## Background
Our research group studies how people and robots gesture, hand things over and share a room. We need an adult-sized humanoid robot prototype with exposed joints, held up by its own stand. It will be built in-house, about 10 a year. Students must see the joints of arms and legs at work, so no shell may hide these. The robot never has to stand or walk: the stand carries it, and its legs move freely.

## Goals
- Between 1.5 and 1.9 m from sole to crown.
- 30 driven body axes: seven in each arm, six in each leg, two in the waist and two in the neck. Each hand has six more.
- 120 degrees a second on every body axis.
- Arms that lift at least 150 degrees forward from hanging; elbows and knees that bend at least 100 degrees.
- 1 kg held in each hand with the arm straight out.
- Both legs held straight out in front, level, with the trunk upright, for as long as an experiment needs.
- A straight leg can swing from the hip without touching the stand.

## Constraints
- With its arms down, robot and stand pass our doorways, 900 mm wide and 2.1 m high, and roll without being lifted.
- Robot and stand together weigh 110 kg at most.
- The room gives 230 V with earth. The robot runs on 48 V and draws about 400 W on average in an experiment.
- Our computer commands it over USB.
- An operator outside the robot's reach can stop all drives. No arm or leg may drop when power is cut.
- Dry, indoor laboratory.

## Design

**What the brief turns into**

Two poses and the speed set the loads, with first mass estimates of 7 kg for an arm, 8.5 kg for a leg, 41 kg for the robot and 48 kg for the stand.

- Legs out: 2 × 8.5 kg × 9.81 × 0.42 m = 70 N m at the waist's tilt axis, and half of that at each hip.
- Arm out: the 1 kg load lies 0.58 m from the shoulder, 0.32 m from the elbow and 0.10 m from the wrist. It asks 5.7, 3.2 and 1.0 N m there, before the arm's own weight.
- Speed: 120 degrees a second is 20 rpm at the joint.

**Hanging a person from behind**

1. *A column holds the chest from the back.* An overhead frame loses: raised arms reach 1,624 + 710 × cos 10° = 2,323 mm, so a beam above them can't pass a 2.1 m door. The column is a 120 mm slotted profile. The chest frame bolts to its arm with six M6 screws and two dowels.

2. *The deck is 800 × 735 mm, on four castors.* With the wheels swung inward, they stand 340 mm from the middle. A sideways push at the shoulders must reach 89 × 9.81 × 0.34 / 1.62 = 183 N before the stand tips. Someone who stumbles against it can push harder, and fore or aft less is enough, so in use four outriggers must hold it 500 mm from its centre of mass on every side and in every pose: 89 × 9.81 × 0.50 / 1.62 = 269 N. How hard a stumble pushes must be worked out before their length is fixed. They come off for doorways.

3. *The soles hang 20 mm over the deck.* From hip to toe is √(940² + 164²) = 954 mm, and from hip to deck 960 mm, so a swinging leg clears by 6 mm. The price is that a vertical leg touches once its toe points down more than about 7 degrees. The control must bend the knee first.

**Thirty joints from one construction**

4. *Hollow strain-wave modules.* A planetary gear of 120:1 needs about three stages in a row. Length matters here: the two hip pitch modules lie back to back in the pelvis, so each extra millimetre widens the hips by two. The large module is only 60.5 mm long behind its mounting face.

5. *Four diameters, sized by the poses.*

| Module | Used at | Rated / peak, N m |
|---|---|---|
| 80 | waist, hips, thighs, knees, shoulder roll | 45 / 102 |
| 80, geared 160:1 | waist tilt | 72 / 123 |
| 70 | shoulder pitch, upper arm | 28 / 57 |
| 60 | elbow, forearm, ankle pitch | 10 / 36 |
| 43 | wrist, neck, ankle roll | 2.4 / 4.8 |

At 120:1 the waist would have 45 N m against 70, so it gets 160:1. Its motor gives 0.65 × 160 = 104 N m before losses and turns at 3,200 rpm. The 72 N m stay under the reducer's mean limit of 75, but exceed its rated 47, so its life in long moves at that load is to be tested.

6. *A crossed roller bearing carries each output.* It takes tilt and thrust in one row. A clamp disc in its bore centres the flexspline. Dowels carry the torque, and a stainless tube takes the output angle back to a second sensor on the board.

7. *Brakes where a limb could fall.* Waist, hips, thighs, knees, shoulders, upper arms and elbows have them. The waist's holds 0.6 × 160 = 96 N m, an elbow's 0.2 × 100 = 20 N m. The other joints have none, which keeps them short.

**Two axes through one point**

8. *Wrist, neck and ankle pitch work through a crank and two rods.* A pitch module beside the ankle block would make the ankle at least 60 + 59 = 119 mm wide; with rods it is 101 mm over the screw heads. Two rods pass a pure couple, so they hardly load the pivot. At 30 degrees an ankle rod carries 36 / (0.038 × cos 30°) = 1,090 N. Across its eye, (14 − 10) × 4 mm, that is 68 MPa in stainless steel that yields at about 205; fatigue at the eye's notch is still to be worked out. A bronze eccentric in each rod sets its length by 0.3 mm either way, so the second rod doesn't fight the first.

9. *Each foot has its own bearing.* A toe stalled on the deck pushes with 36 / 0.164 = 220 N and tilts the bearing with 220 × 0.139 = 31 N m. The small module's bearing takes about 17 by estimate; the 35 × 46 × 5 one ahead of it takes about 45.

**Hands that keep their drives**

10. *The fingers' linear actuators lie in the palm, the thumb's in the thumb.* Cords from the forearm would change length as the wrist turns. Each actuator swings on a pin, so its rod is only pushed and pulled. Closing a finger by 80 degrees uses 13.5 of the 14 mm stroke, and a crossed link curls the tip by another 80. At 180 N and a lever of 8.2 mm a straight finger presses with 10.5 N, 40 mm beyond its middle joint: the crossed link lengthens the load's lever there from 82 to 140 mm. Four press with 42 N, which at a friction of 0.3 on two sides holds 25 N against the 10 N load, if this lies against the palm. A straight thumb gives only 14.3 N, 25 mm beyond its middle joint, so a pinch holds at most 8.6 N: too little for 1 kg. A separate servo swings the thumb.

**Metal, nylon and ten robots a year**

11. *Brackets are milled and tubes turned.* Ten to a hundred of each a year don't justify casting tools. In return, pockets need round corners and seats must be open to a cutter. Most are 6061. Pelvis, upper knee brackets, crosses, hand brackets, cranks, levers, palm frames, thumb brackets and knuckles are 7075.

12. *Other families.* Output flanges and rotor shafts are turned stainless steel. Rods and finger links are laser-cut with reamed eyes. Fingertips and hand covers are printed PA12; the head shells are printed resin. Stand profiles are sawn.

13. *Bought:* reducer sets, frameless motors, bearings, brakes, seals, encoder rings, finger drives, cameras, castors, supply and stops.

**Power and leads**

14. *One chain for each limb.* A lead with 48 V and CAN runs from module to module, through hollow shafts at several joints. Each arm and leg is fused at 15 A, the waist at 10 A and the neck at 2 A. Where leads get thinner, a fuse lies on the board before them. A loop below each forearm takes up its turn.

15. *Two stops drop one contactor.* One is on the column; the other is a pendant on a 5 m lead, far outside the legs' reach of about 1 m. The contactor can weld shut, so a second must stand in series, and both must be monitored, or a weld in one stays hidden until the other fails.

**Order of assembly**

1. Press each output dowel into the bare flange on an anvil, so that no bearing takes the force. Then build the modules.
2. Build deck, rails, column and chest mount.
3. Join waist cap, spine and chest; bolt the chest to its mount and add the shoulder modules.
4. Add waist and pelvis, then the legs from the hip down. Modules that slide into forks have 6 mm dowels level with the spigot: in the ankle, 61 mm passes through 62.
5. Build the arms, then the hands aside; add neck and head.
6. Set and bond the eccentrics as each linkage is closed, in steps 4 and 5. Plug the lead of the waist's upper module before its can is closed, and the leads inside the hands before their covers go on. At the end, plug the other leads, test both stops and set the zeros.

For service, a module's rear cover comes off with two or three screws and opens its board. Where another part stands close behind, as in the pelvis, the module is unbolted first. The foot's bearing is bonded at both rings, so the foot's bracket comes off only by breaking that bond.

**Check against the brief**

- Height: met, 1,717 mm from sole to crown.
- Axes: met, 30 and six in each hand.
- Joints in view: met, no shell lies over the arms' and legs' brackets. Barrels, cups and ankle blocks hide the sides of some modules but are open at the rear.
- 120 degrees a second: to be tested under load.
- Travel: met in the set limits, with 170 degrees at the shoulder and 120 at elbow and knee. Combined poses are to be tested for collisions.
- 1 kg in each hand: to be tested, gripped against the palm, as a pinch can't hold it. The wrist has 1.4 N m left for the hand's own weight, the elbow 6.8 for forearm and hand, and the shoulder 22 for the arm.
- Legs out: to be tested. On the estimated masses the waist needs 70 of its rated 72 N m, so legs 3% heavier would use it up, and four added ankle brakes of 30 g, like the elbow's, take 4 × 0.03 × 9.81 × 0.8 = 0.9 N m of the 2 left; the brake, at 96 N m, could then hold the pose. With the pelvis tilted 20 degrees forward and the legs still level, it is about 77 N m, which only the peak rating and the brake cover.
- Leg swing: met over the deck, by 6 mm, as long as the ankle lets the toe droop by less than about 2 degrees. Missed far back: from about 19 degrees the foot's inner edge meets the gusset beside the column, and sooner if the leg also swings inward. The right foot, swung back and out, can meet the adapter on the power strip. There the knee must bend first. The chest must be bolted 80 mm higher: toes then pass 86 mm over the deck, above the 80 mm gussets and the adapter, but a leg swung inward, back with its toes turned in, or back or out with the waist turned, can still meet the column, so the control must bar these poses. The antennae rise to 2,065 mm, and the tipping push falls by 5%.
- Doorway: met, about 1,985 mm high over the antennae and 870 mm wide. The loose power strip overhangs the deck by 60 mm; unplug its cord and turn it in before rolling. Rolling: met, on four castors that carry 60 kg each.
- Mass: met by estimate, 89 kg of 110; to be weighed. The outriggers and added brakes must stay within the 21 kg left.
- Supply: 230 V with earth and 48 V met. The 400 W average is to be tested; the supply gives 1,600 W.
- USB: met, through a CAN interface.
- Stop from outside the reach: met by the pendant as long as the contactor opens; missed if it welds, until the second one is in. Whoever takes something from a hand stands within it, and within the legs' reach too, so with anyone in reach the drives must run slowly, and halt arms and legs on contact: at full speed a straight leg's toe strikes at 0.95 m × 2.09 rad/s = 2.0 m/s, before any halt can act. The force is to be measured at both speeds.
- No dropping limbs: met at the braked joints. The waist's brake holds 96 N m against 77 and a hip's 0.6 × 120 = 72 against 35; a shoulder's 0.35 × 120 = 42 and an elbow's 20 exceed their drives' rated 28 and 10. Hands, feet and head can sag when power is cut: missed there, in exchange for small joints. Forearms, wrists and ankles must get spring-applied brakes too; the room for their longer modules has to be worked out.
- Blocked hand: the forearm's 36 N m peak exceeds the roughly 17 N m that the wrist bearings take. The forearm's current must be limited near its rated 10 N m.
- Dry laboratory: met; the boards and their open sockets aren't sealed against water.
- Ten a year: suits these processes; not costed.

The model that follows has none of these changes yet. Outriggers, second contactor, the bar on leg poses that meet the stand, slow running near people, halt on contact, added brakes and the forearm's current limit hold up its release; the chest can be raised on the first stand.

design.py (build123d, millimetres) builds the pieces and their assembly, and ends with product, the parts list, where each made piece names the folder of its shop programs. Part 1 of 5:

FILE: design.py
"""Exposed-joint humanoid robot on its show stand: 30 strain-wave joint modules in milled brackets, and two six-axis hands."""

import math
from contextlib import contextmanager
from functools import cache
from itertools import accumulate
from types import SimpleNamespace

from build123d import *


# ---------------------------------------------------------------- skeleton (x to the robot's left, y to its back)
UPPER_ARM, THIGH, SHIN, FOOT_DROP, FOOT_T, SOLE_T = 252, 450, 390, 88, 9, 3
DECK_Z, SOLE_CLEARANCE = 170, 20  # under a straight leg, whose toe then swings clear of the deck as well
HIP_Z = DECK_Z + SOLE_CLEARANCE + SOLE_T + FOOT_T + FOOT_DROP + SHIN + THIGH
WAIST_Z, SHOULDER_Z, NECK_Z = HIP_Z + 116, HIP_Z + 494, HIP_Z + 619
SHOULDER_X = 190
ARM_YAW_DROP, FOREARM_DROP, THIGH_YAW_DROP = 130, 118.5, 175  # output faces of the yaw modules, below the joint above
LEFT, RIGHT = 1, -1
SPEED = 120  # degrees a second, all body axes
# axis: (least, most, left as it stands, right as it stands), degrees from hanging straight
AXES = {
    "shoulder pitch": (-60, 170, 8, 11), "shoulder roll": (-10, 120, 20, 8), "upper arm yaw": (-90, 90, 58, -19), "elbow": (0, 120, 116, 56),
    "forearm yaw": (-110, 110, -105, 52), "wrist pitch": (-60, 60, 30, -14), "wrist roll": (-30, 30, -28, -4),
    "hip pitch": (-30, 100, 20, 8), "hip roll": (-15, 40, 2, 2), "thigh yaw": (-40, 40, 2, 0), "knee": (0, 120, 18, 29),
    "ankle pitch": (-30, 30, -1, 21), "ankle roll": (-20, 20, 0, 0),
    "waist yaw": (-60, 60, 0, 0), "waist pitch": (-20, 20, 0, 0), "neck pitch": (-30, 30, 0, 0), "neck yaw": (-70, 70, -3, -3),
    "thumb swing": (0, 90, 42, 42), "thumb": (0, 80, 30, 15), "index finger": (0, 80, 25, 0), "middle finger": (0, 80, 25, 32),
    "ring finger": (0, 80, 25, 44), "little finger": (0, 80, 3, 52),
}

# ---------------------------------------------------------------- screws, ISO 4762 and ISO 10642
PITCH = {2: 0.4, 2.5: 0.45, 3: 0.5, 4: 0.7, 5: 0.8, 6: 1, 8: 1.25}
HEAD = {2: 3.8, 2.5: 4.5, 3: 5.5, 4: 7, 5: 8.5, 6: 10, 8: 13}
CLEAR = {2: 2.4, 2.5: 2.9, 3: 3.4, 4: 4.5, 5: 5.5, 6: 6.6, 8: 9}
COUNTERBORE = {2: 4.3, 2.5: 5, 3: 6, 4: 8, 5: 9.5, 6: 11, 8: 14}
SUNK_HEAD = 2.24  # times the thread's diameter
TAPPING_PILOT = 2.3  # for the 2.9 screws in plastic
LEAD_IN = 0.4
FINE_PITCH = 0.5
DOWEL_DEEP = 4.3  # how far an 8 mm dowel is driven in
SHORT_DOWEL_L, FORKED_MODULES = 6, ("waist pitch", "hip pitch", "ankle pitch")  # these slide sideways into a fork, so their dowel ends level with the spigot
PLAY = 0.04  # off a spigot that centres
REGISTER = 0.01  # off one that centres the wave generator in its reducer
BOND = 0.05  # glue gap, on the diameter
GRIP = 0.02  # interference of a press fit
RING_GRIP, SEAL_GRIP = 0.005, 0.09  # that of a thin bearing's one tight ring, and of a lip seal
RING_BOND, PIN_BOND = 0.02, 0.08  # gaps that retaining compound fills: under a ring that slides to its place, and round a flexspline's dowels
SHIM_T, SHIM_NIP = 0.5, 0.03  # a shim is peeled until it stands so much proud


# ---------------------------------------------------------------- joint modules
def module_sizes(**given):
    """A module's sizes. Its mounting face is z = 0, its output points to +z; the z_ sizes follow the stack to the rear."""
    m = SimpleNamespace(**given)
    m.dowel, m.pitch_d = max(m.screw, 2.5), 2.54 * m.gear
    m.stretch = BRAKE_L - WINDING if m.brake and m.brake.nose > m.motor[2] else 0  # for a brake too wide to nest in the rotor
    m.z_bearing = -LIP - m.cross[2]
    m.z_joint = m.z_bearing + 1  # the outer ring stands 1 proud of its housing and centres the circular spline
    m.z_cup = m.z_bearing - m.disc
    m.z_gear = m.z_cup - m.gear_l
    m.z_motor = m.z_gear + 1
    m.z_spring = m.z_gear - SHIELD_LIP - SPRING_H
    m.z_front_bearing = m.z_spring - ROTOR_BEARING_W
    m.z_rotor = m.z_front_bearing - COLLAR_L
    m.z_stack = m.z_gear - SHIELD_T - AIR_GAP - WINDING
    m.z_stack_end = m.z_stack - m.stack
    m.z_wall = m.z_stack_end - WINDING - AIR_GAP - m.stretch
    m.z_back = m.z_wall - ROTOR_BEARING_W - 1
    m.z_board = m.z_back - BOARD_LIFT
    m.z_motor_ring = m.z_board + SENSOR_H + m.encoder.gap  # the faces that the two sensors read, one on each side of the board
    m.z_output_ring = m.z_board - BOARD_T - SENSOR_H - m.encoder.gap
    m.z_end = m.z_board - BOARD_T - BOARD_ROOM - COVER_T
    return m


LIP, PILOT_H, SPIGOT_H = 2, 2, 2
CUP_BOSS_T, CUP_RELIEF, CUP_WALL, SHIELD_T, WINDING, AIR_GAP, ROTOR_BEARING_W = 2, 0.8, 0.5, 1.5, 2.5, 0.5, 4
CLAMP_GAP, SHIELD_LIP, SHIELD_WALL, SPRING_H, SPRING_FREE, COLLAR_L, ROTOR_RIM = 0.3, 0.8, 1.5, 0.4, 1.1, 0.3, 1
SPANNER_PIN, SPANNER_DEEP = 1.5, 1.2  # the holes by which an encoder hub is turned
BOARD_LIFT, BOARD_T, BOARD_ROOM, COVER_T, BOSS_D, RING_T, SENSOR_H, HUB_L, THREAD_RELIEF = 3, 1.2, 3.3, 1.5, 6, 1.2, 0.9, 3.2, 0.9
TIE_SEAT, TUBE_SEAT, LEAD_PITCH, FLAT, CAM_BOND, SEAL_T, SEAL_W, BUSH_L = 3.5, 3, 3.1, 0.4, 0.02, 1.5, 2.5, 4
BRAKE_L, BRAKE_FLANGE_T, BRAKE_SCREW_SUNK = 8, 2.5, 2.3
# two-track magnet rings of 32 and 16 pole pairs; sensor: the radius midway between the tracks
LARGE_ENCODER = SimpleNamespace(bore=16.5, d=29, pairs=32, sensor=11.24, gap=0.4)
SMALL_ENCODER = SimpleNamespace(bore=9.5, d=24, pairs=16, sensor=8.19, gap=0.6)
# plug: where a socket's mouth lies (degrees, out, along, over the board); lead: from there to the plug's end; window: the cover's opening for both (out, along);
# bus: where the bus is plugged in; pads: the radius of those for the phases and for the brake
LARGE_BOARD = SimpleNamespace(name="large", d=57, hole=13, pcd=49, screws=3, pads=(23.5, 25), plug=(30, 21.5, -4, 2.6), lead=(0, -10, 0), bus=(18.6, 14.3),
                              window=[(16, -40), (27, -40), (27, -6), (28.5, -4.5, 1.6), (28.5, 6, 1.6), (22.5, 17.5, 1.6), (14.5, 17.5, 1.6), (14.5, -12.5, 1.6), (16, -14)])
MEDIUM_BOARD = SimpleNamespace(name="medium", d=45, hole=7.6, pcd=38, screws=2, pads=(19.5, 19), plug=(0, 20.5, 0, 1.6), lead=(4, 0, 0),
                               window=[(30, -7.5), (30, 7.5), (12, 7.5, 1.6), (12, -7.5, 1.6)])
SMALL_BOARD = SimpleNamespace(name="small", d=38, hole=7.6, pcd=32, screws=2, pads=(16.4,), plug=(0, 17.5, 0, 1.2), lead=(2, 0, 0), bus=(15, 0),
                              window=[(30, -5), (30, 5), (11.6, 5, 1.6), (11.6, -5, 1.6)])
# disc: the clamp disc's lip; cup_pilot: diameter of its two pilots, and length of the flange's; spring: width, thickness, waves and newtons of the rotor's wave spring
LARGE = dict(family="large", variant=None, screw=3, case_screws=8, spigot=18, wall=6, nose=10, thread=7, tie=30, cup_screw=4, cup_screws=8, cup_screw_l=18, tube=(12, 9), bush=14,
             disc=2, cup_pilot=(15, 6), spring=(1.5, 0.2, 4, 22), rotor_bearing=(17, 23), stack=10, ratio=120, encoder=LARGE_ENCODER, board=LARGE_BOARD, wire=0.7)
SMALL = dict(family="small", variant=None, tube=(7, 4), bush=8, disc=1.5, cup_pilot=(9, 3), spring=(1.2, 0.15, 3, 10), rotor_bearing=(10, 15), ratio=100, brake=None,
             encoder=SMALL_ENCODER, wire=0.5, out_step=22.5)
# cup_pins: number, diameter, length and circle of the dowels that carry the cup's torque to the flange
# gear_nm: the short cup's rated torque, its limit for the mean torque, and its repeated peak
M80 = module_sizes(**LARGE, d=80, case_pcd=73, pilot=66, head=62, seal=60, out_pcd=54, out_step=18, cross=(50, 66, 8), gear=25, gear_l=17, teeth_w=6.3, cup_pcd=32, cup_pins=(4, 4, 16, 34),
                   motor=(66, 49, 40), flange_l=12, body=74, cover=72, way=(26, -90, 5), brake=SimpleNamespace(d=48, nose=38, pcd=43, nm=0.6, grams=(52, 9)),
                   motor_nm=0.65, gear_nm=(47, 75, 117), rated=45, peak=102)
M70 = module_sizes(**LARGE, d=70, case_pcd=63, pilot=56, head=52, seal=50, out_pcd=44, out_step=22.5, cross=(40, 56, 8), gear=20, gear_l=14, teeth_w=5.5, cup_pcd=24, cup_pins=(4, 3, 16, 26),
                   motor=(52, 37, 30), flange_l=13, body=62, cover=61, way=(22.5, -90, 5), brake=SimpleNamespace(d=38, nose=28, pcd=33, nm=0.35, grams=(26, 4)),
                   motor_nm=0.35, gear_nm=(28, 34, 60), rated=28, peak=57)
M60 = module_sizes(**SMALL, d=60, case_pcd=55, pilot=48, head=42, seal=41, out_pcd=36.5, cross=(35, 46, 5), gear=17, gear_l=12.5, teeth_w=5, cup_pcd=21, cup_screws=8,
                   motor=(44, 29, 21), flange_l=12, body=51, cover=49, way=(19, -45, 4), board=MEDIUM_BOARD,
                   screw=2.5, case_screws=8, spigot=14, wall=5, nose=8.5, thread=6, tie=25, cup_screw=3, cup_screw_l=14, cup_pins=(4, 3, 12, 22), stack=8,
                   motor_nm=0.18, gear_nm=(16, 27, 37), rated=10, peak=36)
M43 = module_sizes(**SMALL, d=43, case_pcd=38, pilot=33, head=29, seal=28, out_pcd=24, cross=(20, 31, 5), gear=11, gear_l=9.5, teeth_w=4, cup_pcd=13.5, cup_screws=4,
                   motor=(32, 20, 14), flange_l=11, body=42, cover=42, way=(13.6, -45, 3), board=SMALL_BOARD,
                   screw=2, case_screws=4, spigot=10, wall=4, nose=7, thread=5, tie=20, cup_screw=2, cup_screw_l=12, cup_pins=(2, 2.5, 12, 13.5), stack=6,
                   motor_nm=0.05, gear_nm=(3.5, 6, 7.7), rated=2.4, peak=4.8)
# The waist's pitch module carries both legs, so it is geared lower; the elbows' are longer by a brake.
M80_WAIST = module_sizes(**vars(M80) | dict(variant="waist", ratio=160, gear_nm=(47, 75, 123), rated=72, peak=123))
M60_ELBOW = module_sizes(**vars(M60) | dict(variant="elbow", brake=SimpleNamespace(d=34, nose=25, pcd=29.5, nm=0.2, grams=(25, 4))))

# ---------------------------------------------------------------- trunk
CHEST_W, CHEST_FRONT, CHEST_BACK, CHEST_WALL, CHEST_TOP, CHEST_FLOOR, CHEST_BOTTOM, CHEST_CORNER = 172, -42, 46, 10, 37, -61, -73, 10
CHEST_BACK_TOP, CHEST_WAY, CHEST_WAY_D = 28, (66, -51), 16
CHEST_GRIP, CHEST_BOLTS, CHEST_DOWELS = 4.5, [(x, z) for x in (-30, 0, 30) for z in (20, -46)], [(-40, -13), (40, -13)]  # to the mount block
SPINE_D, SPINE_BORE, SPINE_L, SPINE_FLANGE_D, SPINE_PCD, FLANGE_T = 45, 39, 156, 62, 54, 7
SPINE_GRIP = 5.5  # the spine's upper screws go in from the chest's floor
CAN_D, CAN_H, CAP_H, CAP_PCD, CAP_SPIGOT_L = 87, 58, 25, 74, 9
WAIST_YOKE_W, WAIST_YOKE_D, WAIST_YOKE_H, WAIST_YOKE_LEG, WAIST_YOKE_TOP = 114, 72, 65, 8, 10
WAIST_EAR_D, WAIST_IDLER_X, WAIST_FORK_FLOOR, WAIST_FORK_BOTTOM = 84, (38, 45), -46, -60
PELVIS_X, PELVIS_EAR_D, PELVIS_D, PELVIS_ROOF = 67.5, 90, 64, 45
PELVIS_BOLTS = [(x, y) for x in (-22, 22) for y in (-20, 20)]
IDLER = (25, 32, 4)  # ball bearing 6705
IDLER_PCD = 17

# ---------------------------------------------------------------- arms and legs
ROLL_FACE, ROLL_DISC_T = 44, 10  # the roll modules' output face, ahead of the limb's axis
BARREL_FRONT, BARREL_REAR = 43, 41
SHOULDER = SimpleNamespace(barrel=86, stub=66, reach=76, plug=50, socket=18, screws=9, blend=6)
HIP = SimpleNamespace(barrel=88, stub=72, reach=59, plug=62, socket=15, screws=7.5, blend=4)
HIP_X = PELVIS_X + M80.nose + HIP.reach
SHOULDER_SHAFT_L = SHOULDER_X - CHEST_W / 2 - SHOULDER.reach + SHOULDER.socket
CARRIER_WAY_X, ELBOW_WAY_X, CAP_WAY_Z, CAP_WAY_D, WRIST_WAY_D, PALM_WAY_Z = 50, -14, 140, 7, 9, -65  # ways for the leads
ARM_YAW_ROOM, FOREARM_ROOM, THIGH_YAW_ROOM = 75, 70, 100  # bored over the yaw modules' seats
ARM_DISC_D, ARM_D, ARM_NECK_W, ARM_CUP_END, ARM_EYE_DROP = 84, 80, 44, -115, 49
SLEEVE_END, SLEEVE_FLOOR_T, SLEEVE_SKIRT_BORE, SLEEVE_BORE, ELBOW_PLUG_L = -164, 6, 77, 72, 16
ELBOW_FACE, ELBOW_RING_D, ELBOW_RING_X, ELBOW_DISC_D, ELBOW_DISC_T, ELBOW_RECESS, FOREARM_RING_D = 31, 68, 2, 76, 8, 1.5, 68
TIE_W, TIE_T, TIED_LEAD_D = 3.6, 1.2, 2  # the cable tie round the forearm's ring
THIGH_DISC_D, THIGH_NECK_W, THIGH_NECK_END, THIGH_EYE_DROP, THIGH_BASE_D = 90, 72, -108, 80, 92
THIGH_TUBE_D, THIGH_TUBE_BORE, THIGH_FLANGE_D, THIGH_FLANGE_T = 46, 40, 62, 10
THIGH_WEB_T = 4  # closes the tube's top round the yaw module's spigot
SHIN_TUBE_D, SHIN_TUBE_BORE, SHIN_FLANGE_D, SHIN_PCD = 40, 34, 56, 48
KNEE_FACE, KNEE_TOP, KNEE_BOTTOM, KNEE_DISC_D, KNEE_DISC_T, KNEE_SHELF_T = 34, 57, -63, 70, 8, 9
DRIVER_WAY_D = 4
FORK_W, FORK_D, FORK_H, FORK_LEG, FORK_TOP_T, FORK_END_R = 74, 72, 125, 6, 10, 23
BLOCK_W, BLOCK_H, BLOCK_FRONT, BLOCK_REAR = 60, 52, 28, 22
FOOT_DISC_D, FOOT_DISC_T, FOOT_GAP = 48, 6, 3
FOOT_BEARING, FOOT_BEARING_ROOM, FOOT_GRIP = M60.cross, 0.2, 11.7  # in the block's front, it carries the foot
FOOT_OUTLINE = [(0, 64), (30, 58), (47, 32), (48, -10), (41, -52), (49, -98), (47, -140), (28, -160), (0, -164)]  # one half, heel to toe
FOOT_BOLTS, FOOT_DOWELS = [(x, y) for x in (-10, 10) for y in (-58, -38)], [(0, -58), (0, -38)]
# Crank and two rods. The rods' length, width, eyes and thickness, their bushes and eccentrics; the shoulder screws, which stand span apart, seat deep in the crank;
# the crank's size, and the grip of the screws that hold it.
WRIST_LINK = SimpleNamespace(m=M43, rod=60, w=8.5, eye=10, t=3, bush=5.5, eccentric=7, pin=4, shoulder=6, thread=3, thread_l=4, head=(6, 2.5), span=26, seat=2.5, crank_d=33, crank_t=7.2, grip=2.2)
ANKLE_LINK = SimpleNamespace(m=M60, rod=80, w=12, eye=14, t=4, bush=8, eccentric=10, pin=6, shoulder=10, thread=5, thread_l=6, head=(10, 4), span=38, seat=5, crank_d=48, crank_t=11.7, grip=3.2)
THROW, ECCENTRIC_SLOT = 0.3, (1.2, 0.6)  # an eccentric makes its rod so much longer or shorter; width and depth of its driver slot
WRIST_PLATE_X, WRIST_PLATE_T, WRIST_W, WRIST_BASE_T, WRIST_DROP, NECK_DROP = 26, 6, 44, 5, 46, 30
CROSS_FACE, CROSS_RING_D, CROSS_RING_T, CROSS_HORN_X, CROSS_LEG_X, CROSS_TIP_W, CROSS_PCD, CROSS_PILOT = 23, 46, 6, (8, 17.5), 25.5, 32, 13, 7
NECK_POST_D, NECK_POST_BORE, NECK_FOOT_D, NECK_FOOT_PCD, NECK_SCREW_ANGLE = 20, 10, 60, 52, 67.5

# ---------------------------------------------------------------- hand (x toward its back, fingers toward -z)
HAND_BASE_Z, HAND_BRACKET_T, HAND_DISC_D, PALM_FLANGE_T, PALM_PCD = -35, 4, 40, 6, 28
HAND_EAR_T, HAND_NECK_W, HAND_GRIP = 6, 26, 3.7
PALM_SPIGOT = 16
PALM_Z = HAND_BASE_Z - HAND_BRACKET_T
KNUCKLE_X, KNUCKLE_Z, FINGER_PITCH = 6, -142, 19
DIGITS = ("thumb", "index finger", "middle finger", "ring finger", "little finger")
FINGER_Y = [(k - 1.5) * FINGER_PITCH for k in range(4)]
FINGER_W, FINGER_GAP, TONGUE_W, LINK_GAP, LINK_T, PIN_D, PIN_HOLE = 15, 10, 9.4, 3.2, 2.5, 2.5, 2.6
SEGMENT_L, LINK_ARM, LINK_ANGLE = 42, 6, 40
ACTUATOR = SimpleNamespace(x=-9.5, z=56.5, ear=6, tail=3.5, length=40.5, t=11, w=16, rod=4, eye=4.8)  # x, z: its tail pin, from the knuckle
CRANK_R, PLATE_X, KNUCKLE_SCREWS = 10.5, -2, (22, 56)  # the rod's lever on the finger, the knuckle's palm side, and its screws
PALM_PLATE_T, KNUCKLE_T, PALM_COVER_WALL, POST_D = 3, 3, 1.6, 6.8
# z, half width, palm side, back side, fullness
PALM_ROWS = [(-45.3, 20, -20, 20, 2), (-60, 26, -21, 21, 2.4), (-78, 37, -22, 22, 3.2), (-96, 42, -22, 22, 4), (-115, 43, -21, 20, 4.5), (-131, 42, -19, 17, 5)]
BACK_COVER_SCREWS, PALM_COVER_SCREWS, COVER_FOOT = [(0, -55), (-19, -124), (19, -124)], [(-8, -50), (8, -50), (21, -70)], 2.2  # y, z
THUMB_ROOT, THUMB_KNUCKLE, THUMB_TILT, THUMB_NECK_T = (-28, -14, -73), (48, -39), 50, 7.5
# Heights are over the thumb's root. The bracket's two cheeks lie under and over the servo; low and high are their undersides.
THUMB_SERVO = SimpleNamespace(z=3.5, length=36, reach=30, w=12, h=12, shaft=4, shaft_l=3.5, screws=6)
THUMB_BRACKET = SimpleNamespace(low=0.3, high=16, t=3, eye=14, bevel=1.5, corner=1.6, pivot=6, pivot_l=4.7, bush=7, foot=-9, screw=-4.5, dowels=(1.5, 16.7))
HORN = SimpleNamespace(z=19.3, t=2, d=9, w=13, start=7.6, end=14.6, pitch=6.4)  # the servo's horn, and the post that it is screwed to
TAIL_PIN = SimpleNamespace(length=17, grip=15.3, head=(4, 1), groove=1.9, clip=(4.5, 0.5))  # the thumb actuator's, with a DIN 6799 clip
HAND_BOARD = SimpleNamespace(w=46, h=44, z=-91, lift=2.5, holes=38, rests=[(-21, 15.5), (21, 15.5)], inlet=(0, 18),
                             sockets=[(-9.5, 18), (-13.5, 11.5), (-4.5, 11.5), (4.5, 11.5), (13.5, 11.5), (9.5, 18)])
HEAT_PAD = SimpleNamespace(w=42, h=14, t=3, z=-104)  # between the board's converters and the palm frame
# z along the tip, centre's x, half thickness, half width
TIP_ROWS = [(-8.5, 0, 6.5, 7.3), (-17, 0.5, 6.8, 7.5), (-26, 0.5, 6, 7), (-37, -1.5, 5.8, 6.8), (-45, -3, 4.6, 5.4), (-49, -4, 1.6, 2.2)]
THUMB_TIP_ROWS = [(-8.5, 0, 6.5, 7.5), (-15, 0.5, 7, 8.4), (-23, 0.5, 6, 7.8), (-30, 0, 4.2, 5.6), (-33, 0, 1.6, 2.2)]

# ---------------------------------------------------------------- head (from the neck pivot)
# z, half width, front, back, fullness
SKULL_ROWS = [(-46, 37, -66, 20, 2.7), (-24, 53, -78, 48, 2.8), (0, 66, -85, 64, 3), (30, 77, -89, 73, 3.2), (65, 80, -90, 76, 3.3), (98, 77, -88, 73, 3),
              (124, 66, -80, 63, 2.7), (143, 49, -66, 46, 2.4), (154, 29, -46, 25, 2.1), (158, 10, -20, 4, 2)]
MUZZLE_ROWS = [(-46, 28, -70, -26, 2.6), (-20, 41, -90, -26, 2.4), (6, 53, -108, -26, 2.1), (36, 62, -119, -26, 2)]
HEAD_WALL, HEAD_SEAM = 2.5, -61
EYE_X, EYE_Z, EYE_D, VISOR_Y, VISOR_W, VISOR_H = 30, 71, 32, -94, 112, 42
HEAD_LUG_T = 11
MICROPHONE_HOLES = [(0, -16), (-14, -26), (14, -26), (-8, -40), (8, -40)]
HEAD_SCREWS = [(s * 80, z) for s in (-1, 1) for z in (63, 77)] + [(s * 23, 139) for s in (-1, 1)]
CARRIER_T, CARRIER_Y, CARRIER_W, CARRIER_TOP, CARRIER_SCREWS = 3, -48, 136, 90, [(-61, 45), (61, 45), (-57, 83), (57, 83)]
CAMERA_W, CAMERA_PITCH = 28, 20
ANTENNA_D, ANTENNA_L, ANTENNA_X, ANTENNA_LEAN, ANTENNA_Z = 6, 94, 8, 24, 149

# ---------------------------------------------------------------- stand
DECK_W, DECK_FRONT, DECK_BACK, DECK_T = 800, -314, 421, 10
RAIL_W, RAIL_H = 40, 80
COLUMN_W, COLUMN_Y, COLUMN_L, SLOT_PITCH = 120, 272, 1715, 40
SLOT_W, SLOT_LIP, SLOT_DEEP, SLOT_ROOM = 8.2, 4.5, 12.2, 16  # slot 8 of the 40 series of aluminium profiles
GUSSET, GUSSET_T, GUSSET_HOLE = 80, 10, 68
MOUNT_T, MOUNT_TONGUE_W, CHEEK_T = 15, 86, 6
MOUNT_BLOCK = SimpleNamespace(back=108, bottom=-103, face=16, side=10, web=20)  # in the chest's frame
MOUNT_BOLTS, MOUNT_SHOULDER = [(x, y) for x in (-28, 28) for y in (73, 98)], MOUNT_BLOCK.back + 2
MOUNT_Z = SHOULDER_Z + CHEST_BOTTOM - MOUNT_T
CHEEK_BOLTS, CHEEK_SLOT_BOLTS = (122, 180), [(COLUMN_Y - SLOT_PITCH, -20), (COLUMN_Y - SLOT_PITCH, -95), (COLUMN_Y, -58)]
CASTOR_H, CASTOR_WHEEL_D, CASTOR_TRAIL = DECK_Z - DECK_T - RAIL_H, 60, 20
UNIT_EAR_T = 2
SUPPLY, FUSE_BOX, STOP_BOX, PENDANT = (300, 85, 41), (130, 100, 55), (68, 68, 52), (90, 50, 40)  # on the column's back
INTERFACE = (92, 56, 24)
STRIP, ADAPTER_X = (230, 56, 30), 72
EARTH_AT, TAG_T, TAG_L, WAVE_WASHER_T = (85, 350), 0.8, 11.3, 0.5  # behind the column

# ================================================================ features
UP, DOWN = (Align.CENTER, Align.CENTER, Align.MIN), (Align.CENTER, Align.CENTER, Align.MAX)
HERE, FLIP = Location(), Rot(180, 0, 0)
TAPPED, REAMED = [], []  # (mouth, diameter, depth) of the threads and reamed holes drawn so far, for the programs


def frame(origin, z, x):
    return Plane(origin, x_dir=x, z_dir=z).location


def ring(pcd, count, z=0, start=None, face=HERE, on=HERE):
    """Places on a bolt circle; the first lies half a pitch off x unless start is given."""
    first = 180 / count if start is None else start
    return [on * Rot(0, 0, first + k * 360 / count) * Pos(pcd / 2, 0, z) * face for k in range(count)]


def radial(d, count, z=0, start=None, on=HERE):
    return ring(d, count, z, start, Rot(0, 90, 0), on)


def outline(corners):
    """A face from corners (u, v) or (u, v, radius)."""
    face = Face(Wire.make_polygon([(c[0], c[1], 0) for c in corners]))
    for u, v, radius in (c for c in corners if len(c) > 2):
        face = face.fillet_2d(radius, [face.vertices().sort_by_distance((u, v, 0))[0]])
    return face if face.normal_at().Z > 0 else -face


def keyhole(d, width, length, blend, end=0):
    """A disc about the origin with a neck that runs to v = length."""
    with BuildSketch() as shape:
        Circle(d / 2)
        with Locations((0, length / 2)):
            Rectangle(width, abs(length))
        if blend:
            fillet([v for v in shape.vertices() if abs(abs(v.X) - width / 2) < 1e-3 and abs(v.Y - length) > 1e-3], blend)
        if end:
            fillet([v for v in shape.vertices() if abs(v.Y - length) < 1e-3], end)
    return shape.sketch.face()


def prism(face, axis, start, end, mode=Mode.ADD):
    """Extrudes a face drawn in (y, z), (x, z) or (x, y) along axis "x", "y" or "z"."""
    plane, way = {"x": (Plane.YZ.offset(start), (1, 0, 0)), "y": (Plane.XZ.offset(-start), (0, 1, 0)), "z": (Plane.XY.offset(start), (0, 0, 1))}[axis]
    extrude(plane * face, amount=end - start, dir=way, mode=mode)


def turned(corners, on=HERE, mode=Mode.ADD):
    """Revolves corners (diameter, z) or (diameter, z, chamfer) about z."""
    points = []
    for before, corner, after in zip(corners[-1:] + corners[:-1], corners, corners[1:] + corners[:1]):
        at = Vector(corner[0] / 2, 0, corner[1])
        points += [at + (Vector(n[0] / 2, 0, n[1]) - at).normalized() * corner[2] for n in (before, after)] if len(corner) > 2 else [at]
    add(on * revolve(Face(Wire.make_polygon(points)), Axis.Z, mode=Mode.PRIVATE), mode=mode)


def drilled(mouths, d, depth):
    """Holes that run along -z of each mouth."""
    with Locations(*mouths):
        Cylinder(d / 2, depth, align=DOWN, mode=Mode.SUBTRACT)


def lifted(mouths, by):
    return [mouth * Pos(0, 0, by) for mouth in mouths]


def bored(mouth, d, depth):
    """A seat with a lead-in."""
    turned([(0, 0), (d + 2 * LEAD_IN, 0), (d, -LEAD_IN), (d, -depth), (0, -depth)], mouth, Mode.SUBTRACT)


def tapped(mouths, size, depth, through=False):
    """Threads at their major diameter; a blind one is drilled three pitches deeper."""
    TAPPED.extend((mouth, size, depth) for mouth in mouths)
    drilled(mouths, size, depth)
    if not through:
        drilled(mouths, round(size - PITCH[size], 2), depth + 3 * PITCH[size])


def reamed(mouths, d, depth):
    REAMED.extend((mouth, d, depth) for mouth in mouths)
    drilled(mouths, d, depth)


def screw_holes(seats, size, grip, sunk=0):
    """Clearance holes below the seats of cap screws, and counterbores above them."""
    drilled(seats, CLEAR[size], grip)
    if sunk:
        drilled(lifted(seats, sunk), COUNTERBORE[size], sunk)


def countersunk(mouths, size, depth):
    head, hole = SUNK_HEAD * size + 0.1, CLEAR[size]
    for mouth in mouths:
        turned([(0, 3), (head, 3), (head, 0.05), (hole, 0.05 + (hole - head) / 2), (hole, -depth), (0, -depth)], mouth, Mode.SUBTRACT)


def case_holes(m, seat, wall):
    """Where a module's case bolts to a wall: the bore for its pilot, and the screw holes."""
    bored(seat * FLIP, m.pilot, wall)
    screw_holes(ring(m.case_pcd, m.case_screws, wall, on=seat), m.screw, wall)


def output_screws(m, z=0, on=HERE, rows=(1,)):
    """An output has four places for dowels, and a row of screws on both sides of each; the 80 module has threads for a second row."""
    return [ring(m.out_pcd, 4, z, side * row * m.out_step, on=on)[k] for row in rows for k in range(4) for side in (-1, 1)]


def output_holes(m, face, thick, grip, pins=1, centre=None, pin_depth=None, rows=(1,)):
    """Where a link bolts to a module's output: the bore for its spigot, the screw holes, and dowel holes between them."""
    bored(face * FLIP, m.spigot, centre or thick)
    screw_holes(output_screws(m, grip, face, rows), m.screw, grip, thick - grip)
    reamed(ring(m.out_pcd, pins, 0, 0, FLIP, face), m.dowel + GRIP, pin_depth or thick)


def oval(z, half_u, v0, v1, fullness, across="x"):
    """A rounded section at height z: half_u to each side along the axis named, and v0 to v1 along the other."""
    points = []
    for k in range(24):
        c, s = math.cos(k * math.pi / 12), math.sin(k * math.pi / 12)
        reach = (abs(c) ** fullness + abs(s) ** fullness) ** (-1 / fullness)
        u, v = half_u * reach * s, (v0 + v1) / 2 + (v1 - v0) / 2 * reach * c
        points.append(Vector(u, v, z) if across == "x" else Vector(v, u, z))
    return Wire([Edge.make_spline(points, periodic=True, parameters=list(range(25)))])


def skin(rows, wall=0, across="x"):
    """A smooth body through rows (z, half width, from, to, fullness), thinned all round by wall."""
    return Solid.make_loft([oval(z, half - wall, v0 + wall, v1 - wall, n, across) for z, half, v0, v1, n in rows])


def edges_at(part, axis, value):
    """The outer edges of the flat faces that lie at this value of an axis."""
    return [e for f in part.faces().filter_by(axis).filter_by_position(axis, value - 0.01, value + 0.01) for e in f.outer_wire().edges()]


def sleeve(bore, d, low, high):
    with BuildPart() as part:
        turned([(bore, low), (d, low), (d, high), (bore, high)])
    return part.part


# ================================================================ standard parts
def make_cap_screw(size, length):
    with BuildPart() as screw:
        turned([(0, -length), (size, -length), (size, 0), (HEAD[size], 0), (HEAD[size], size), (0, size)])
        with BuildSketch(Plane.XY.offset(size)):
            RegularPolygon(0.39 * size, 6, major_radius=False)
        extrude(amount=-0.55 * size, mode=Mode.SUBTRACT)
    return screw.part


def make_countersunk_screw(size, length):
    with BuildPart() as screw:
        turned([(0, -length), (size, -length), (size, (1 - SUNK_HEAD) * size / 2), (SUNK_HEAD * size, 0), (0, 0)])
        with BuildSketch():
            RegularPolygon(0.32 * size, 6, major_radius=False)
        extrude(amount=-0.44 * size, mode=Mode.SUBTRACT)
    return screw.part


def make_tapping_screw():
    with BuildPart() as screw:
        turned([(0, -9.5), (0.6, -9.5), (2.9, -7.2), (2.9, 0), (5.5, 0), (5.5, 2.4, 1), (0, 2.4)])
    return screw.part


def make_shoulder_screw(link):
    """Its shoulder stands on z = 0."""
    top, (head, high) = link.shoulder, link.head
    with BuildPart() as screw:
        turned([(0, -link.thread_l), (link.thread, -link.thread_l), (link.thread, 0), (link.pin - GRIP, 0), (link.pin - GRIP, top), (head, top), (head, top + high, 0.3), (0, top + high)])
        with BuildSketch(Plane.XY.offset(top + high)):
            RegularPolygon(link.pin / 4, 6, major_radius=False)
        extrude(amount=-high / 2, mode=Mode.SUBTRACT)
    return screw.part


def make_dowel(d, length):
    with BuildPart() as pin:
        Cylinder(d / 2, length, align=UP)
    return pin.part


def make_grommet(hole, wall):
    """Its collar lies on z = 0; the barbs on its shank are left off"""
    with BuildPart() as grommet:
        turned([(hole - 1.6, 1, 0.3), (hole + 2, 1, 0.3), (hole + 2, 0), (hole + 0.1, 0), (hole + 0.1, -wall, 0.3), (hole - 1.6, -wall)])
    return grommet.part


def inner_ring_d(bore, d):
    return bore + 0.3 * (d - bore)


def make_outer_ring(bore, d, width):
    """Of a sealed bearing that stands on z = 0; rollers or balls and seals are drawn as one band"""
    inner, outer = inner_ring_d(bore, d), d - 0.3 * (d - bore)
    with BuildPart() as part:
        turned([(d, 0), (d, width), (outer, width), (outer, width - 0.3), (inner + 0.1, width - 0.3), (inner + 0.1, 0.3), (outer, 0.3), (outer, 0)])
    return part.part


def make_inner_ring(bore, d, width):
    return sleeve(bore, inner_ring_d(bore, d), 0, width)


# ================================================================ joint module
def tie_seats(m):
    return ring(m.case_pcd, 4, -TIE_SEAT, 0)


def cup_seats(m):
    return ring(m.cup_pcd, m.cup_screws, m.z_cup - CUP_BOSS_T, face=FLIP)


def cup_pins(m, z):
    count, _, _, pcd = m.cup_pins
    return ring(pcd, count, z, 0, FLIP)


def brake_screws(m, z):
    return ring(m.brake.pcd, 3, z, 0, FLIP)


def board_places(m, z):
    return ring(m.board.pcd, m.board.screws, z, 90, FLIP)


def lead_way(m, z):
    """The hole in the rear wall for the leads of motor and brake."""
    return ring(2 * m.way[0], 1, z, m.way[1])[0]


def solder_pads(m, steps):
    """Where those leads end, in the board's own coordinates."""
    return [spot(FLIP * Rot(0, 0, m.way[1]), m.board.pads[abs(k) > 1], k * LEAD_PITCH, 0)[:2] for k in steps]


def motor_pads(m):
    return solder_pads(m, (-1, 0, 1))


def brake_pads(m):
    return solder_pads(m, (-2.2, 2.2))


def cover_seats(m):
    return board_places(m, m.z_end + 2.2)


def flange_holes(m, z):
    """Tie screws and mounting screws share one bolt circle."""
    return ring(m.case_pcd, 4, z, 0) + ring(m.case_pcd, m.case_screws, z)


def seal_bore(m):
    return m.seal + 2 * SEAL_T


def make_bearing_housing(m):
    with BuildPart() as housing:
        turned([(seal_bore(m), PILOT_H, 0.3), (m.pilot - 2 * PLAY, PILOT_H, LEAD_IN), (m.pilot - 2 * PLAY, 0), (m.d, 0, 0.3), (m.d, m.z_joint, 0.3),
                (m.cross[1], m.z_joint, LEAD_IN), (m.cross[1], -LIP), (m.seal + 0.6, -LIP), (m.seal + 0.6, PILOT_H - SEAL_W), (seal_bore(m), PILOT_H - SEAL_W)])
        drilled(flange_holes(m, 0), CLEAR[m.screw], -m.z_joint)
        with BuildSketch():  # notches for the heads of the tie screws
            with PolarLocations(m.case_pcd / 2 + 3, 4):
                SlotCenterToCenter(6, COUNTERBORE[m.screw])
        extrude(amount=-TIE_SEAT, mode=Mode.SUBTRACT)
    return housing.part


def make_output_flange(m):
    """Its rear face bears on the bearing's inner ring alone, and its pilot there stands in the clamp disc."""
    shoulder, bore, (pilot, pilot_l), (_, pin, pin_l, _) = inner_ring_d(*m.cross[:2]), m.tube[0] - 2, m.cup_pilot, m.cup_pins
    behind = CUP_BOSS_T + m.disc + m.cross[2]
    with BuildPart() as flange:
        turned([(bore, m.nose + SPIGOT_H, 0.8), (m.spigot - PLAY, m.nose + SPIGOT_H, LEAD_IN), (m.spigot - PLAY, m.nose), (m.head, m.nose, 0.3),
                (m.head, PILOT_H + 0.5), (m.seal, PILOT_H + 0.5), (m.seal, 0.5 - LIP, 0.5),
                (shoulder, 0.5 - LIP), (shoulder, -LIP), (pilot - REGISTER, -LIP), (pilot - REGISTER, -LIP - pilot_l, 0.3),
                (m.tube[0] + BOND, -LIP - pilot_l, 0.3), (m.tube[0] + BOND, TUBE_SEAT), (bore, TUBE_SEAT)])
        tapped(output_screws(m, m.nose, rows=(1, 2) if m is M80 else (1,)), m.screw, m.thread)
        reamed(ring(m.out_pcd, 1, m.nose, 0), m.dowel - GRIP, 5)
        tapped(ring(m.cup_pcd, m.cup_screws, -LIP, face=FLIP), m.cup_screw, m.cup_screw_l - behind + 1.1)
        reamed(cup_pins(m, -LIP), pin + 0.03, pin_l - behind + 1)
    return flange.part


def make_output_seal(m):
    """Pressed into the housing, open toward the grease; its lip runs on the flange. The spring in its hollow is left off"""
    d, heel, low = seal_bore(m) + SEAL_GRIP, PILOT_H - 0.8, PILOT_H - SEAL_W
    with BuildPart() as seal:
        turned([(m.seal + 0.3, PILOT_H), (d, PILOT_H), (d, low), (d - 0.8, low), (d - 0.8, heel), (m.seal + 1.1, heel), (m.seal + 0.8, low + 0.2), (m.seal - PLAY, low + 0.2), (m.seal + 0.3, heel)])
    return seal.part


def make_clamp_disc(m):
    """It stands in the bearing's bore and centres the flexspline. It ends short of the flange, so all the pull of the cup's screws clamps the inner ring."""
    seat, lip, front, bore, (pilot, pilot_l) = m.cross[0] + RING_GRIP, m.cross[0] + 3, -LIP - CLAMP_GAP, m.tube[0] + 0.3, m.cup_pilot
    end, floor = m.z_cup - CUP_BOSS_T, front - pilot_l
    with BuildPart() as disc:
        turned([(pilot, front, 0.3), (seat, front, LEAD_IN), (seat, m.z_bearing), (lip, m.z_bearing), (lip, m.z_cup), (pilot - REGISTER, m.z_cup), (pilot - REGISTER, end, 0.3),
                (bore, end), (bore, floor), (pilot, floor)])
        drilled(cup_seats(m), CLEAR[m.cup_screw], front - end)
        reamed(cup_pins(m, m.z_cup), m.cup_pins[1] - GRIP, front - m.z_cup)
    return disc.part


def shim_bore(m):
    return m.cross[1] - 2


def make_bearing_shim(m):
    """Through it the circular spline clamps the bearing's outer ring."""
    return sleeve(shim_bore(m), m.cross[1] - 0.1, m.z_bearing - SHIM_T, m.z_bearing)


def hub_thread(m):
    return m.tube[0] - 1


def make_output_tube(m):
    """Carries the output's angle back through the motor, and the leads past the rotor."""
    (d, bore), thread, shoulder = m.tube, hub_thread(m), m.z_output_ring
    with BuildPart() as tube:
        turned([(bore, TUBE_SEAT), (d, TUBE_SEAT), (d, shoulder, 0.2), (thread - 0.7, shoulder), (thread - 0.7, shoulder - THREAD_RELIEF), (thread, shoulder - THREAD_RELIEF),
                (thread, shoulder - HUB_L, 0.3), (bore, shoulder - HUB_L)])
    return tube.part


def hub_d(m):
    return m.encoder.bore + 3


def make_encoder_hub(m):
    """Screws on the output tube against its shoulder, z = 0, with thread lock; a two-pin driver turns it. With it off, board and motor come away."""
    seat = m.encoder.bore - BOND
    with BuildPart() as hub:
        turned([(hub_thread(m), 0), (seat, 0, 0.3), (seat, -RING_T), (hub_d(m), -RING_T), (hub_d(m), -HUB_L), (hub_thread(m), -HUB_L)])
        drilled(ring((hub_d(m) + hub_thread(m)) / 2, 2, -HUB_L, 0, FLIP), SPANNER_PIN, SPANNER_DEEP)
    return hub.part


def make_circular_spline(m):
    """The fine teeth are drawn as a smooth bore"""
    spigot, ledge = m.motor[0] + 2 - REGISTER, m.z_bearing - SHIM_T + SHIM_NIP
    with BuildPart() as spline:
        turned([(m.d, m.z_joint), (m.d, m.z_motor), (spigot, m.z_motor), (spigot, m.z_gear), (m.pitch_d + 0.1, m.z_gear), (m.pitch_d + 0.1, m.z_gear + m.teeth_w),
                (m.cross[1], m.z_gear + m.teeth_w), (m.cross[1], ledge - 2.5), (shim_bore(m), ledge - 2.5), (shim_bore(m), ledge), (m.cross[1], ledge), (m.cross[1], m.z_joint)])
        drilled(flange_holes(m, m.z_joint), CLEAR[m.screw], m.z_joint - m.z_motor)
    return spline.part


def make_flexspline(m):
    """Only its boss lies on the clamp disc: the diaphragm stands back, free to wave."""
    top, boss, inside = m.z_cup, m.cup_pcd + HEAD[m.cup_screw] + 0.6, m.pitch_d - 2 * CUP_WALL
    diaphragm = top - CUP_RELIEF
    with BuildPart() as cup:
        turned([(m.cup_pilot[0], top), (boss, top), (boss, diaphragm), (m.pitch_d, diaphragm), (m.pitch_d, m.z_gear + 0.4), (inside, m.z_gear + 0.4), (inside, diaphragm - CUP_WALL),
                (boss, diaphragm - CUP_WALL), (boss, top - CUP_BOSS_T), (m.cup_pilot[0], top - CUP_BOSS_T)])
        drilled(cup_seats(m), CLEAR[m.cup_screw], CUP_BOSS_T)
        drilled(cup_pins(m, top - CUP_BOSS_T), m.cup_pins[1] + PIN_BOND, CUP_BOSS_T)
    return cup.part


def cam_seat(m):
    return m.rotor_bearing[0] - 0.6


def two_flats(d, low, high, mode):
    """Cuts the driving flats on a seat of this diameter, or fills them into its hub."""
    with Locations(*ring(d - 2 * FLAT + 1, 2, low, 0)):
        Box(1, d / 2, high - low, align=UP, mode=mode)


def make_wave_generator(m):
    """Cam and thin bearing; its few tenths of ovality are left off"""
    d, low, high = m.pitch_d - 2 * CUP_WALL - 0.1, m.z_gear + 0.5, m.z_gear + m.teeth_w
    with BuildPart() as cam:
        turned([(cam_seat(m) + CAM_BOND, low), (d, low), (d, high), (0.94 * d, high), (0.94 * d, high - 0.6), (0.8 * d, high - 0.6), (0.8 * d, high), (cam_seat(m) + CAM_BOND, high)])
        two_flats(cam_seat(m) + CAM_BOND, low, high, Mode.ADD)
    return cam.part


def make_shield(m):
    """The front bearing's outer ring slides in it, against the wave spring under its lip."""
    d, rim, end, lip = m.rotor_bearing[1], m.motor[0] + 2 - REGISTER, m.z_front_bearing + 0.5, m.z_gear - SHIELD_LIP
    with BuildPart() as shield:
        turned([(d - 3, m.z_gear), (rim, m.z_gear), (rim, m.z_gear - SHIELD_T, 0.3), (d + 2 * SHIELD_WALL, m.z_gear - SHIELD_T),
                (d + 2 * SHIELD_WALL, end), (d, end, 0.3), (d, lip), (d - 3, lip)])
    return shield.part


def spring_diameters(m):
    d = m.rotor_bearing[1] - 0.4
    return d - 2 * m.spring[0], d


def make_wave_spring(m):
    """At its fitted height; its waves are drawn as a plain ring"""
    return sleeve(*spring_diameters(m), 0, SPRING_H)


def rotor_collar(m):
    return m.rotor_bearing[0] + 1.5


def rim_bore(m):
    """Inside a rotor's front rim, which runs round the shield's boss."""
    return m.rotor_bearing[1] + 2 * (SHIELD_WALL + AIR_GAP)


def make_rotor_shaft(m):
    """The magnet ring is glued against a rim of the hub: in front where a brake takes the room behind it."""
    tight, slip, hub, bore, ring_seat = m.rotor_bearing[0] + RING_GRIP, m.rotor_bearing[0] - RING_BOND, m.motor[2] - BOND, m.tube[0] + 0.6, m.encoder.bore - BOND
    front, rear, collar, rim = m.z_gear + m.teeth_w, m.z_motor_ring, rotor_collar(m), m.motor[2] + 3
    if m.brake:
        hub_end = m.z_wall + BRAKE_L + AIR_GAP
        magnet_seat = [(rim_bore(m), m.z_rotor), (rim_bore(m), m.z_rotor + ROTOR_RIM), (rim, m.z_rotor + ROTOR_RIM), (rim, m.z_rotor), (hub, m.z_rotor), (hub, hub_end, 0.3)]
    else:
        hub_end = m.z_stack_end - ROTOR_RIM
        magnet_seat = [(hub, m.z_rotor, 0.3), (hub, m.z_stack_end), (rim, m.z_stack_end), (rim, hub_end)]
    with BuildPart() as shaft:
        turned([(bore, front), (cam_seat(m), front, 0.3), (cam_seat(m), m.z_gear + 0.5), (tight, m.z_gear + 0.5), (tight, m.z_front_bearing), (collar, m.z_front_bearing),
                (collar, m.z_rotor), *magnet_seat, (collar, hub_end), (collar, m.z_wall), (slip, m.z_wall),
                (slip, rear + RING_T), (ring_seat, rear + RING_T), (ring_seat, rear, 0.3), (m.bush, rear, 0.2), (m.bush, rear + BUSH_L), (bore, rear + BUSH_L)])
        two_flats(cam_seat(m) - 2 * PLAY, m.z_gear + 0.5, front, Mode.SUBTRACT)  # the round seat centres; glue fills the gap at the flats
        if m.brake:
            two_flats(collar, m.z_wall, hub_end, Mode.SUBTRACT)
    return shaft.part


def make_stator(m):
    d, bore = m.motor[:2]
    with BuildPart() as stator:  # laminations, with the potted end windings on both faces
        turned([(d, m.z_stack), (d, m.z_stack_end), (d - 3.6, m.z_stack_end), (d - 3.6, m.z_stack_end - WINDING), (bore + 2.6, m.z_stack_end - WINDING), (bore + 2.6, m.z_stack_end),
                (bore, m.z_stack_end), (bore, m.z_stack), (bore + 2.6, m.z_stack), (bore + 2.6, m.z_stack + WINDING), (d - 3.6, m.z_stack + WINDING), (d - 3.6, m.z_stack)])
    return stator.part


def make_rotor(m):
    return sleeve(m.motor[2], m.motor[1] - 2 * AIR_GAP, m.z_stack_end, m.z_rotor)

def make_motor_housing(m):
    stator, seat, step = m.motor[0], m.rotor_bearing[1], m.z_motor - m.flange_l
    with BuildPart() as housing:
        turned([(stator + 2, m.z_motor, 0.3), (m.d, m.z_motor, 0.3), (m.d, step, 0.3), (m.body, step), (m.body, m.z_back + 2), (cover_bore(m) - 0.1, m.z_back + 2),
                (cover_bore(m) - 0.1, m.z_back), (seat - 1.6, m.z_back), (seat - 1.6, m.z_back + 1), (seat + RING_BOND, m.z_back + 1), (seat + RING_BOND, m.z_wall, 0.3),
                (stator - 1.6, m.z_wall), (stator - 1.6, m.z_stack_end), (stator + BOND, m.z_stack_end), (stator + BOND, m.z_gear - SHIELD_T, 0.3), (stator + 2, m.z_gear - SHIELD_T)])
        with Locations(*board_places(m, m.z_back)):
            Cylinder(BOSS_D / 2 - 0.5, BOARD_LIFT, align=UP)
        tapped(board_places(m, m.z_board), 2, 5)
        drilled([lead_way(m, m.z_wall)], m.way[2], m.z_wall - m.z_back)
        tapped(flange_holes(m, m.z_motor), m.screw, m.flange_l - 3)
        if m.brake:
            screw_holes(brake_screws(m, m.z_back + BRAKE_SCREW_SUNK), 2, m.z_wall - m.z_back - BRAKE_SCREW_SUNK, BRAKE_SCREW_SUNK)
    return housing.part


def cover_bore(m):
    return m.cover - 3


def plug_frame(m, side):
    """Its x axis runs out through the socket that lies toward +x (side 1) or -x (-1) of the module; the two are mirror images."""
    return Rot(0, 0, 90 - side * (90 - m.board.plug[0]))


def make_rear_cover(m):
    hole = hub_d(m) + 1
    with BuildPart() as cover:
        turned([(hole, m.z_end, 0.5), (m.cover, m.z_end, 0.6), (m.cover, m.z_back + 1.8), (cover_bore(m), m.z_back + 1.8, 0.3),
                (cover_bore(m), m.z_board - BOARD_T), (hole, m.z_board - BOARD_T)])
        with BuildSketch(Plane.XY.offset(m.z_end + COVER_T)) as room:  # over the board's parts; lands clamp the board at its screws
            Circle(rim := cover_bore(m) / 2 - 0.5)
            with PolarLocations(m.board.pcd / 2 + 10, m.board.screws, 90):
                SlotCenterToCenter(20, BOSS_D, mode=Mode.SUBTRACT)
            lands = [(place * Pos((cover_bore(m) - m.board.pcd) / 2, 0, 0)).position for place in board_places(m, 0)]
            fillet([v for v in room.vertices() if abs(math.hypot(v.X, v.Y) - rim) < 0.01 and min((Vector(v) - p).length for p in lands) < BOSS_D], 2.1)
        extrude(amount=BOARD_ROOM, mode=Mode.SUBTRACT)
        for side in (1, -1):  # the sockets stand in these windows; where the plug slides in, they run out through the rim
            prism(plug_frame(m, side) * outline([(c[0], side * c[1], *c[2:]) for c in m.board.window]), "z", m.z_end, m.z_board - BOARD_T, Mode.SUBTRACT)
        screw_holes(cover_seats(m), 2, 3, 2.2)
    return cover.part


def make_driver_board(m):
    """Its parts side, +z, faces the rear cover."""
    with BuildPart() as board:
        with BuildSketch():
            Circle(m.board.d / 2)
            Circle(m.board.hole / 2, mode=Mode.SUBTRACT)
            with PolarLocations(m.board.pcd / 2, m.board.screws, -90):
                Circle(1.1, mode=Mode.SUBTRACT)
        extrude(amount=BOARD_T)
    return board.part


def make_brake_body(m):
    """Coil, springs, armature and pressure plate; it stands on the rear wall, z = 0, and reaches into the motor."""
    bore, d, nose = m.rotor_bearing[0] + 2.5, m.brake.d, m.brake.nose
    with BuildPart() as body:
        turned([(bore, 0.5), (bore + 5, 0.5), (bore + 5, 0), (d, 0), (d, BRAKE_FLANGE_T), (nose, BRAKE_FLANGE_T), (nose, BRAKE_L), (bore, BRAKE_L),
                (bore, BRAKE_L - 0.9), (nose - 1.6, BRAKE_L - 0.9), (nose - 1.6, BRAKE_L - 3.6), (bore, BRAKE_L - 3.6)])
        drilled(brake_screws(m, 0), 2, BRAKE_FLANGE_T)
    return body.part


def make_brake_disc(m):
    """Slides on the rotor shaft's two flats, so that the springs can clamp it."""
    collar, low, high = rotor_collar(m), BRAKE_L - 3.5, BRAKE_L - 1
    with BuildPart() as disc:
        add(sleeve(collar + 2 * PLAY, m.brake.nose - 2.2, low, high))
        two_flats(collar + 2 * PLAY, low, high, Mode.ADD)
    return disc.part


# ================================================================ where the modules sit in their links
# A _SEAT is a module's mounting face, an _OUT the output face that a link bolts to; z points the way the output does.
def out_face(m, seat):
    return seat * Pos(0, 0, m.nose)


def seat_of(m, face):
    return face * Pos(0, 0, -m.nose)


def sideways(x, z=0):
    return frame((x, 0, z), (1, 0, 0), (0, 1, 0))


def forward(y):
    return frame((0, -y, 0), (0, -1, 0), (0, 0, -1))


def facing(x, y, z):
    return Pos(x, 0, z) * forward(-y)


def downward(drop):
    return frame((0, 0, -drop), (0, 0, -1), (1, 0, 0))


ABOUT_FACE = Rot(0, 0, 180)
CHEST_SEAT = sideways(CHEST_W / 2 - CHEST_WALL)
ROLL_OUT = forward(ROLL_FACE)
ROLL_SEAT = seat_of(M80, ROLL_OUT)
ARM_YAW_OUT, FOREARM_OUT, THIGH_YAW_OUT = downward(ARM_YAW_DROP), downward(FOREARM_DROP), downward(THIGH_YAW_DROP)
ELBOW_OUT, KNEE_OUT = sideways(ELBOW_FACE), sideways(KNEE_FACE)
WAIST_YAW_OUT = downward(-WAIST_YOKE_H)
WAIST_OUT = ABOUT_FACE * sideways(WAIST_YOKE_W / 2 - WAIST_YOKE_LEG)
PELVIS_SEAT = sideways(PELVIS_X)
CROSS_OUT = forward(CROSS_FACE)
FORK_SEAT = sideways(FORK_W / 2 - FORK_LEG, ANKLE_LINK.rod)
BLOCK_OUT = forward(BLOCK_FRONT - FOOT_BEARING[2])
BLOCK_SEAT = seat_of(M43, BLOCK_OUT)


def wrist_seat(drop):
    return sideways(WRIST_PLATE_X, -drop)


# ================================================================ trunk
def on_chest_back(spots, ahead=0):
    return [facing(x, CHEST_BACK - ahead, z) for x, z in spots]


def spine_screws(z, on=HERE):
    return ring(SPINE_PCD, 8, z, 0, on=on)


def neck_screws(z, face=HERE, on=HERE):
    """Two in front and two behind, where a driver passes between the shoulder modules."""
    return [p for s in (1, -1) for p in ring(NECK_FOOT_PCD, 2, z, s * NECK_SCREW_ANGLE, face, on)]


def make_chest_frame():
    """Origin: the middle of the shoulder axis."""
    x, inner = CHEST_W / 2, CHEST_W / 2 - CHEST_WALL
    with BuildPart() as chest:
        prism(outline([(-x, CHEST_TOP), (-x, CHEST_BOTTOM, CHEST_CORNER), (x, CHEST_BOTTOM, CHEST_CORNER), (x, CHEST_TOP), (inner, CHEST_TOP), (inner, CHEST_FLOOR, CHEST_CORNER),
                       (-inner, CHEST_FLOOR, CHEST_CORNER), (-inner, CHEST_TOP)]), "y", CHEST_FRONT, CHEST_BACK)
        fillet(chest.edges().filter_by(Axis.X).group_by(Axis.Z)[-1], 8)
        prism(outline([(-inner, CHEST_BACK_TOP), (-inner, CHEST_FLOOR), (inner, CHEST_FLOOR), (inner, CHEST_BACK_TOP)]), "y", CHEST_BACK - CHEST_WALL, CHEST_BACK)
        for turn in (HERE, ABOUT_FACE):
            case_holes(M70, turn * CHEST_SEAT, CHEST_WALL)
        floor = CHEST_FLOOR - CHEST_BOTTOM
        bored(Pos(0, 0, CHEST_FLOOR), NECK_POST_D, floor)
        bored(Pos(0, 0, CHEST_BOTTOM) * FLIP, SPINE_D, SPIGOT_H + 0.5)
        screw_holes(spine_screws(CHEST_BOTTOM + SPINE_GRIP), 3, SPINE_GRIP, floor - SPINE_GRIP)
        tapped(neck_screws(CHEST_BOTTOM, FLIP), 3, floor, through=True)
        screw_holes(on_chest_back(CHEST_BOLTS, CHEST_GRIP), 6, CHEST_GRIP, CHEST_WALL - CHEST_GRIP)
        reamed(on_chest_back(CHEST_DOWELS, CHEST_WALL), 6 + GRIP, CHEST_WALL)
        drilled(on_chest_back([(s * CHEST_WAY[0], CHEST_WAY[1]) for s in (LEFT, RIGHT)], CHEST_WALL), CHEST_WAY_D, CHEST_WALL)
    return chest.part


def flanged_tube(d, bore, length, top, bottom, thick):
    """Hangs from z = 0; top and bottom are the flanges' diameters."""
    return [(bore, 0), (top, 0, 0.5), (top, -thick), (d, -thick), (d, thick - length), (bottom, thick - length), (bottom, -length, 0.5), (bore, -length)]


def spigot(d, bore, on):
    turned([(bore, 0), (d - PLAY, 0), (d - PLAY, SPIGOT_H, LEAD_IN), (bore, SPIGOT_H)], on)


def make_spine_tube():
    with BuildPart() as tube:
        turned(flanged_tube(SPINE_D, SPINE_BORE, SPINE_L, SPINE_FLANGE_D, CAN_D - 2, FLANGE_T))
        spigot(SPINE_D, SPINE_BORE, HERE)
        spigot(SPINE_D, SPINE_BORE, Pos(0, 0, -SPINE_L) * FLIP)
        tapped(spine_screws(0), 3, FLANGE_T, through=True)
        screw_holes(ring(CAP_PCD, 8, FLANGE_T - SPINE_L), 3, FLANGE_T)
    return tube.part


CAN_TOP = WAIST_YOKE_H + 1 + CAN_H


def can_screws(d):
    return radial(d, 8, CAN_TOP - CAP_SPIGOT_L / 2)


def cap_way():
    return radial(CAN_D, 1, CAP_WAY_Z, 90)


def make_waist_cap():
    """Closes the can over the yaw module's rear. Origin, as for the can: the waist's pitch axis."""
    top, low, plug = CAN_TOP + CAP_H, CAN_TOP - CAP_SPIGOT_L, M80.d + 1
    with BuildPart() as cap:
        turned([(SPINE_D, top, LEAD_IN), (CAN_D, top, 0.5), (CAN_D, CAN_TOP, 0.3), (plug - 0.1, CAN_TOP), (plug - 0.1, low, LEAD_IN), (M80.body + 0.6, low),
                (M80.body + 0.6, top - 10), (SPINE_D + 18, top - 10), (SPINE_D + 18, top - 3), (SPINE_D, top - 3)])
        tapped(ring(CAP_PCD, 8, top), 3, 6)
        drilled(cap_way(), CAP_WAY_D, 14)
        tapped(can_screws(plug), 3, 4, through=True)
    return cap.part


def make_waist_can():
    seat, low, bore = seat_of(M80, WAIST_YAW_OUT), WAIST_YOKE_H + 1, M80.d + 1
    floor = seat.position.Z
    with BuildPart() as can:
        turned([(bore, CAN_TOP, LEAD_IN), (CAN_D, CAN_TOP, 0.3), (CAN_D, low, 0.5), (M80.d, low), (M80.d, floor - M80.wall), (M80.pilot, floor - M80.wall), (M80.pilot, floor), (bore, floor)])
        case_holes(M80, seat, M80.wall)
        countersunk(can_screws(CAN_D), 3, 4)
    return can.part
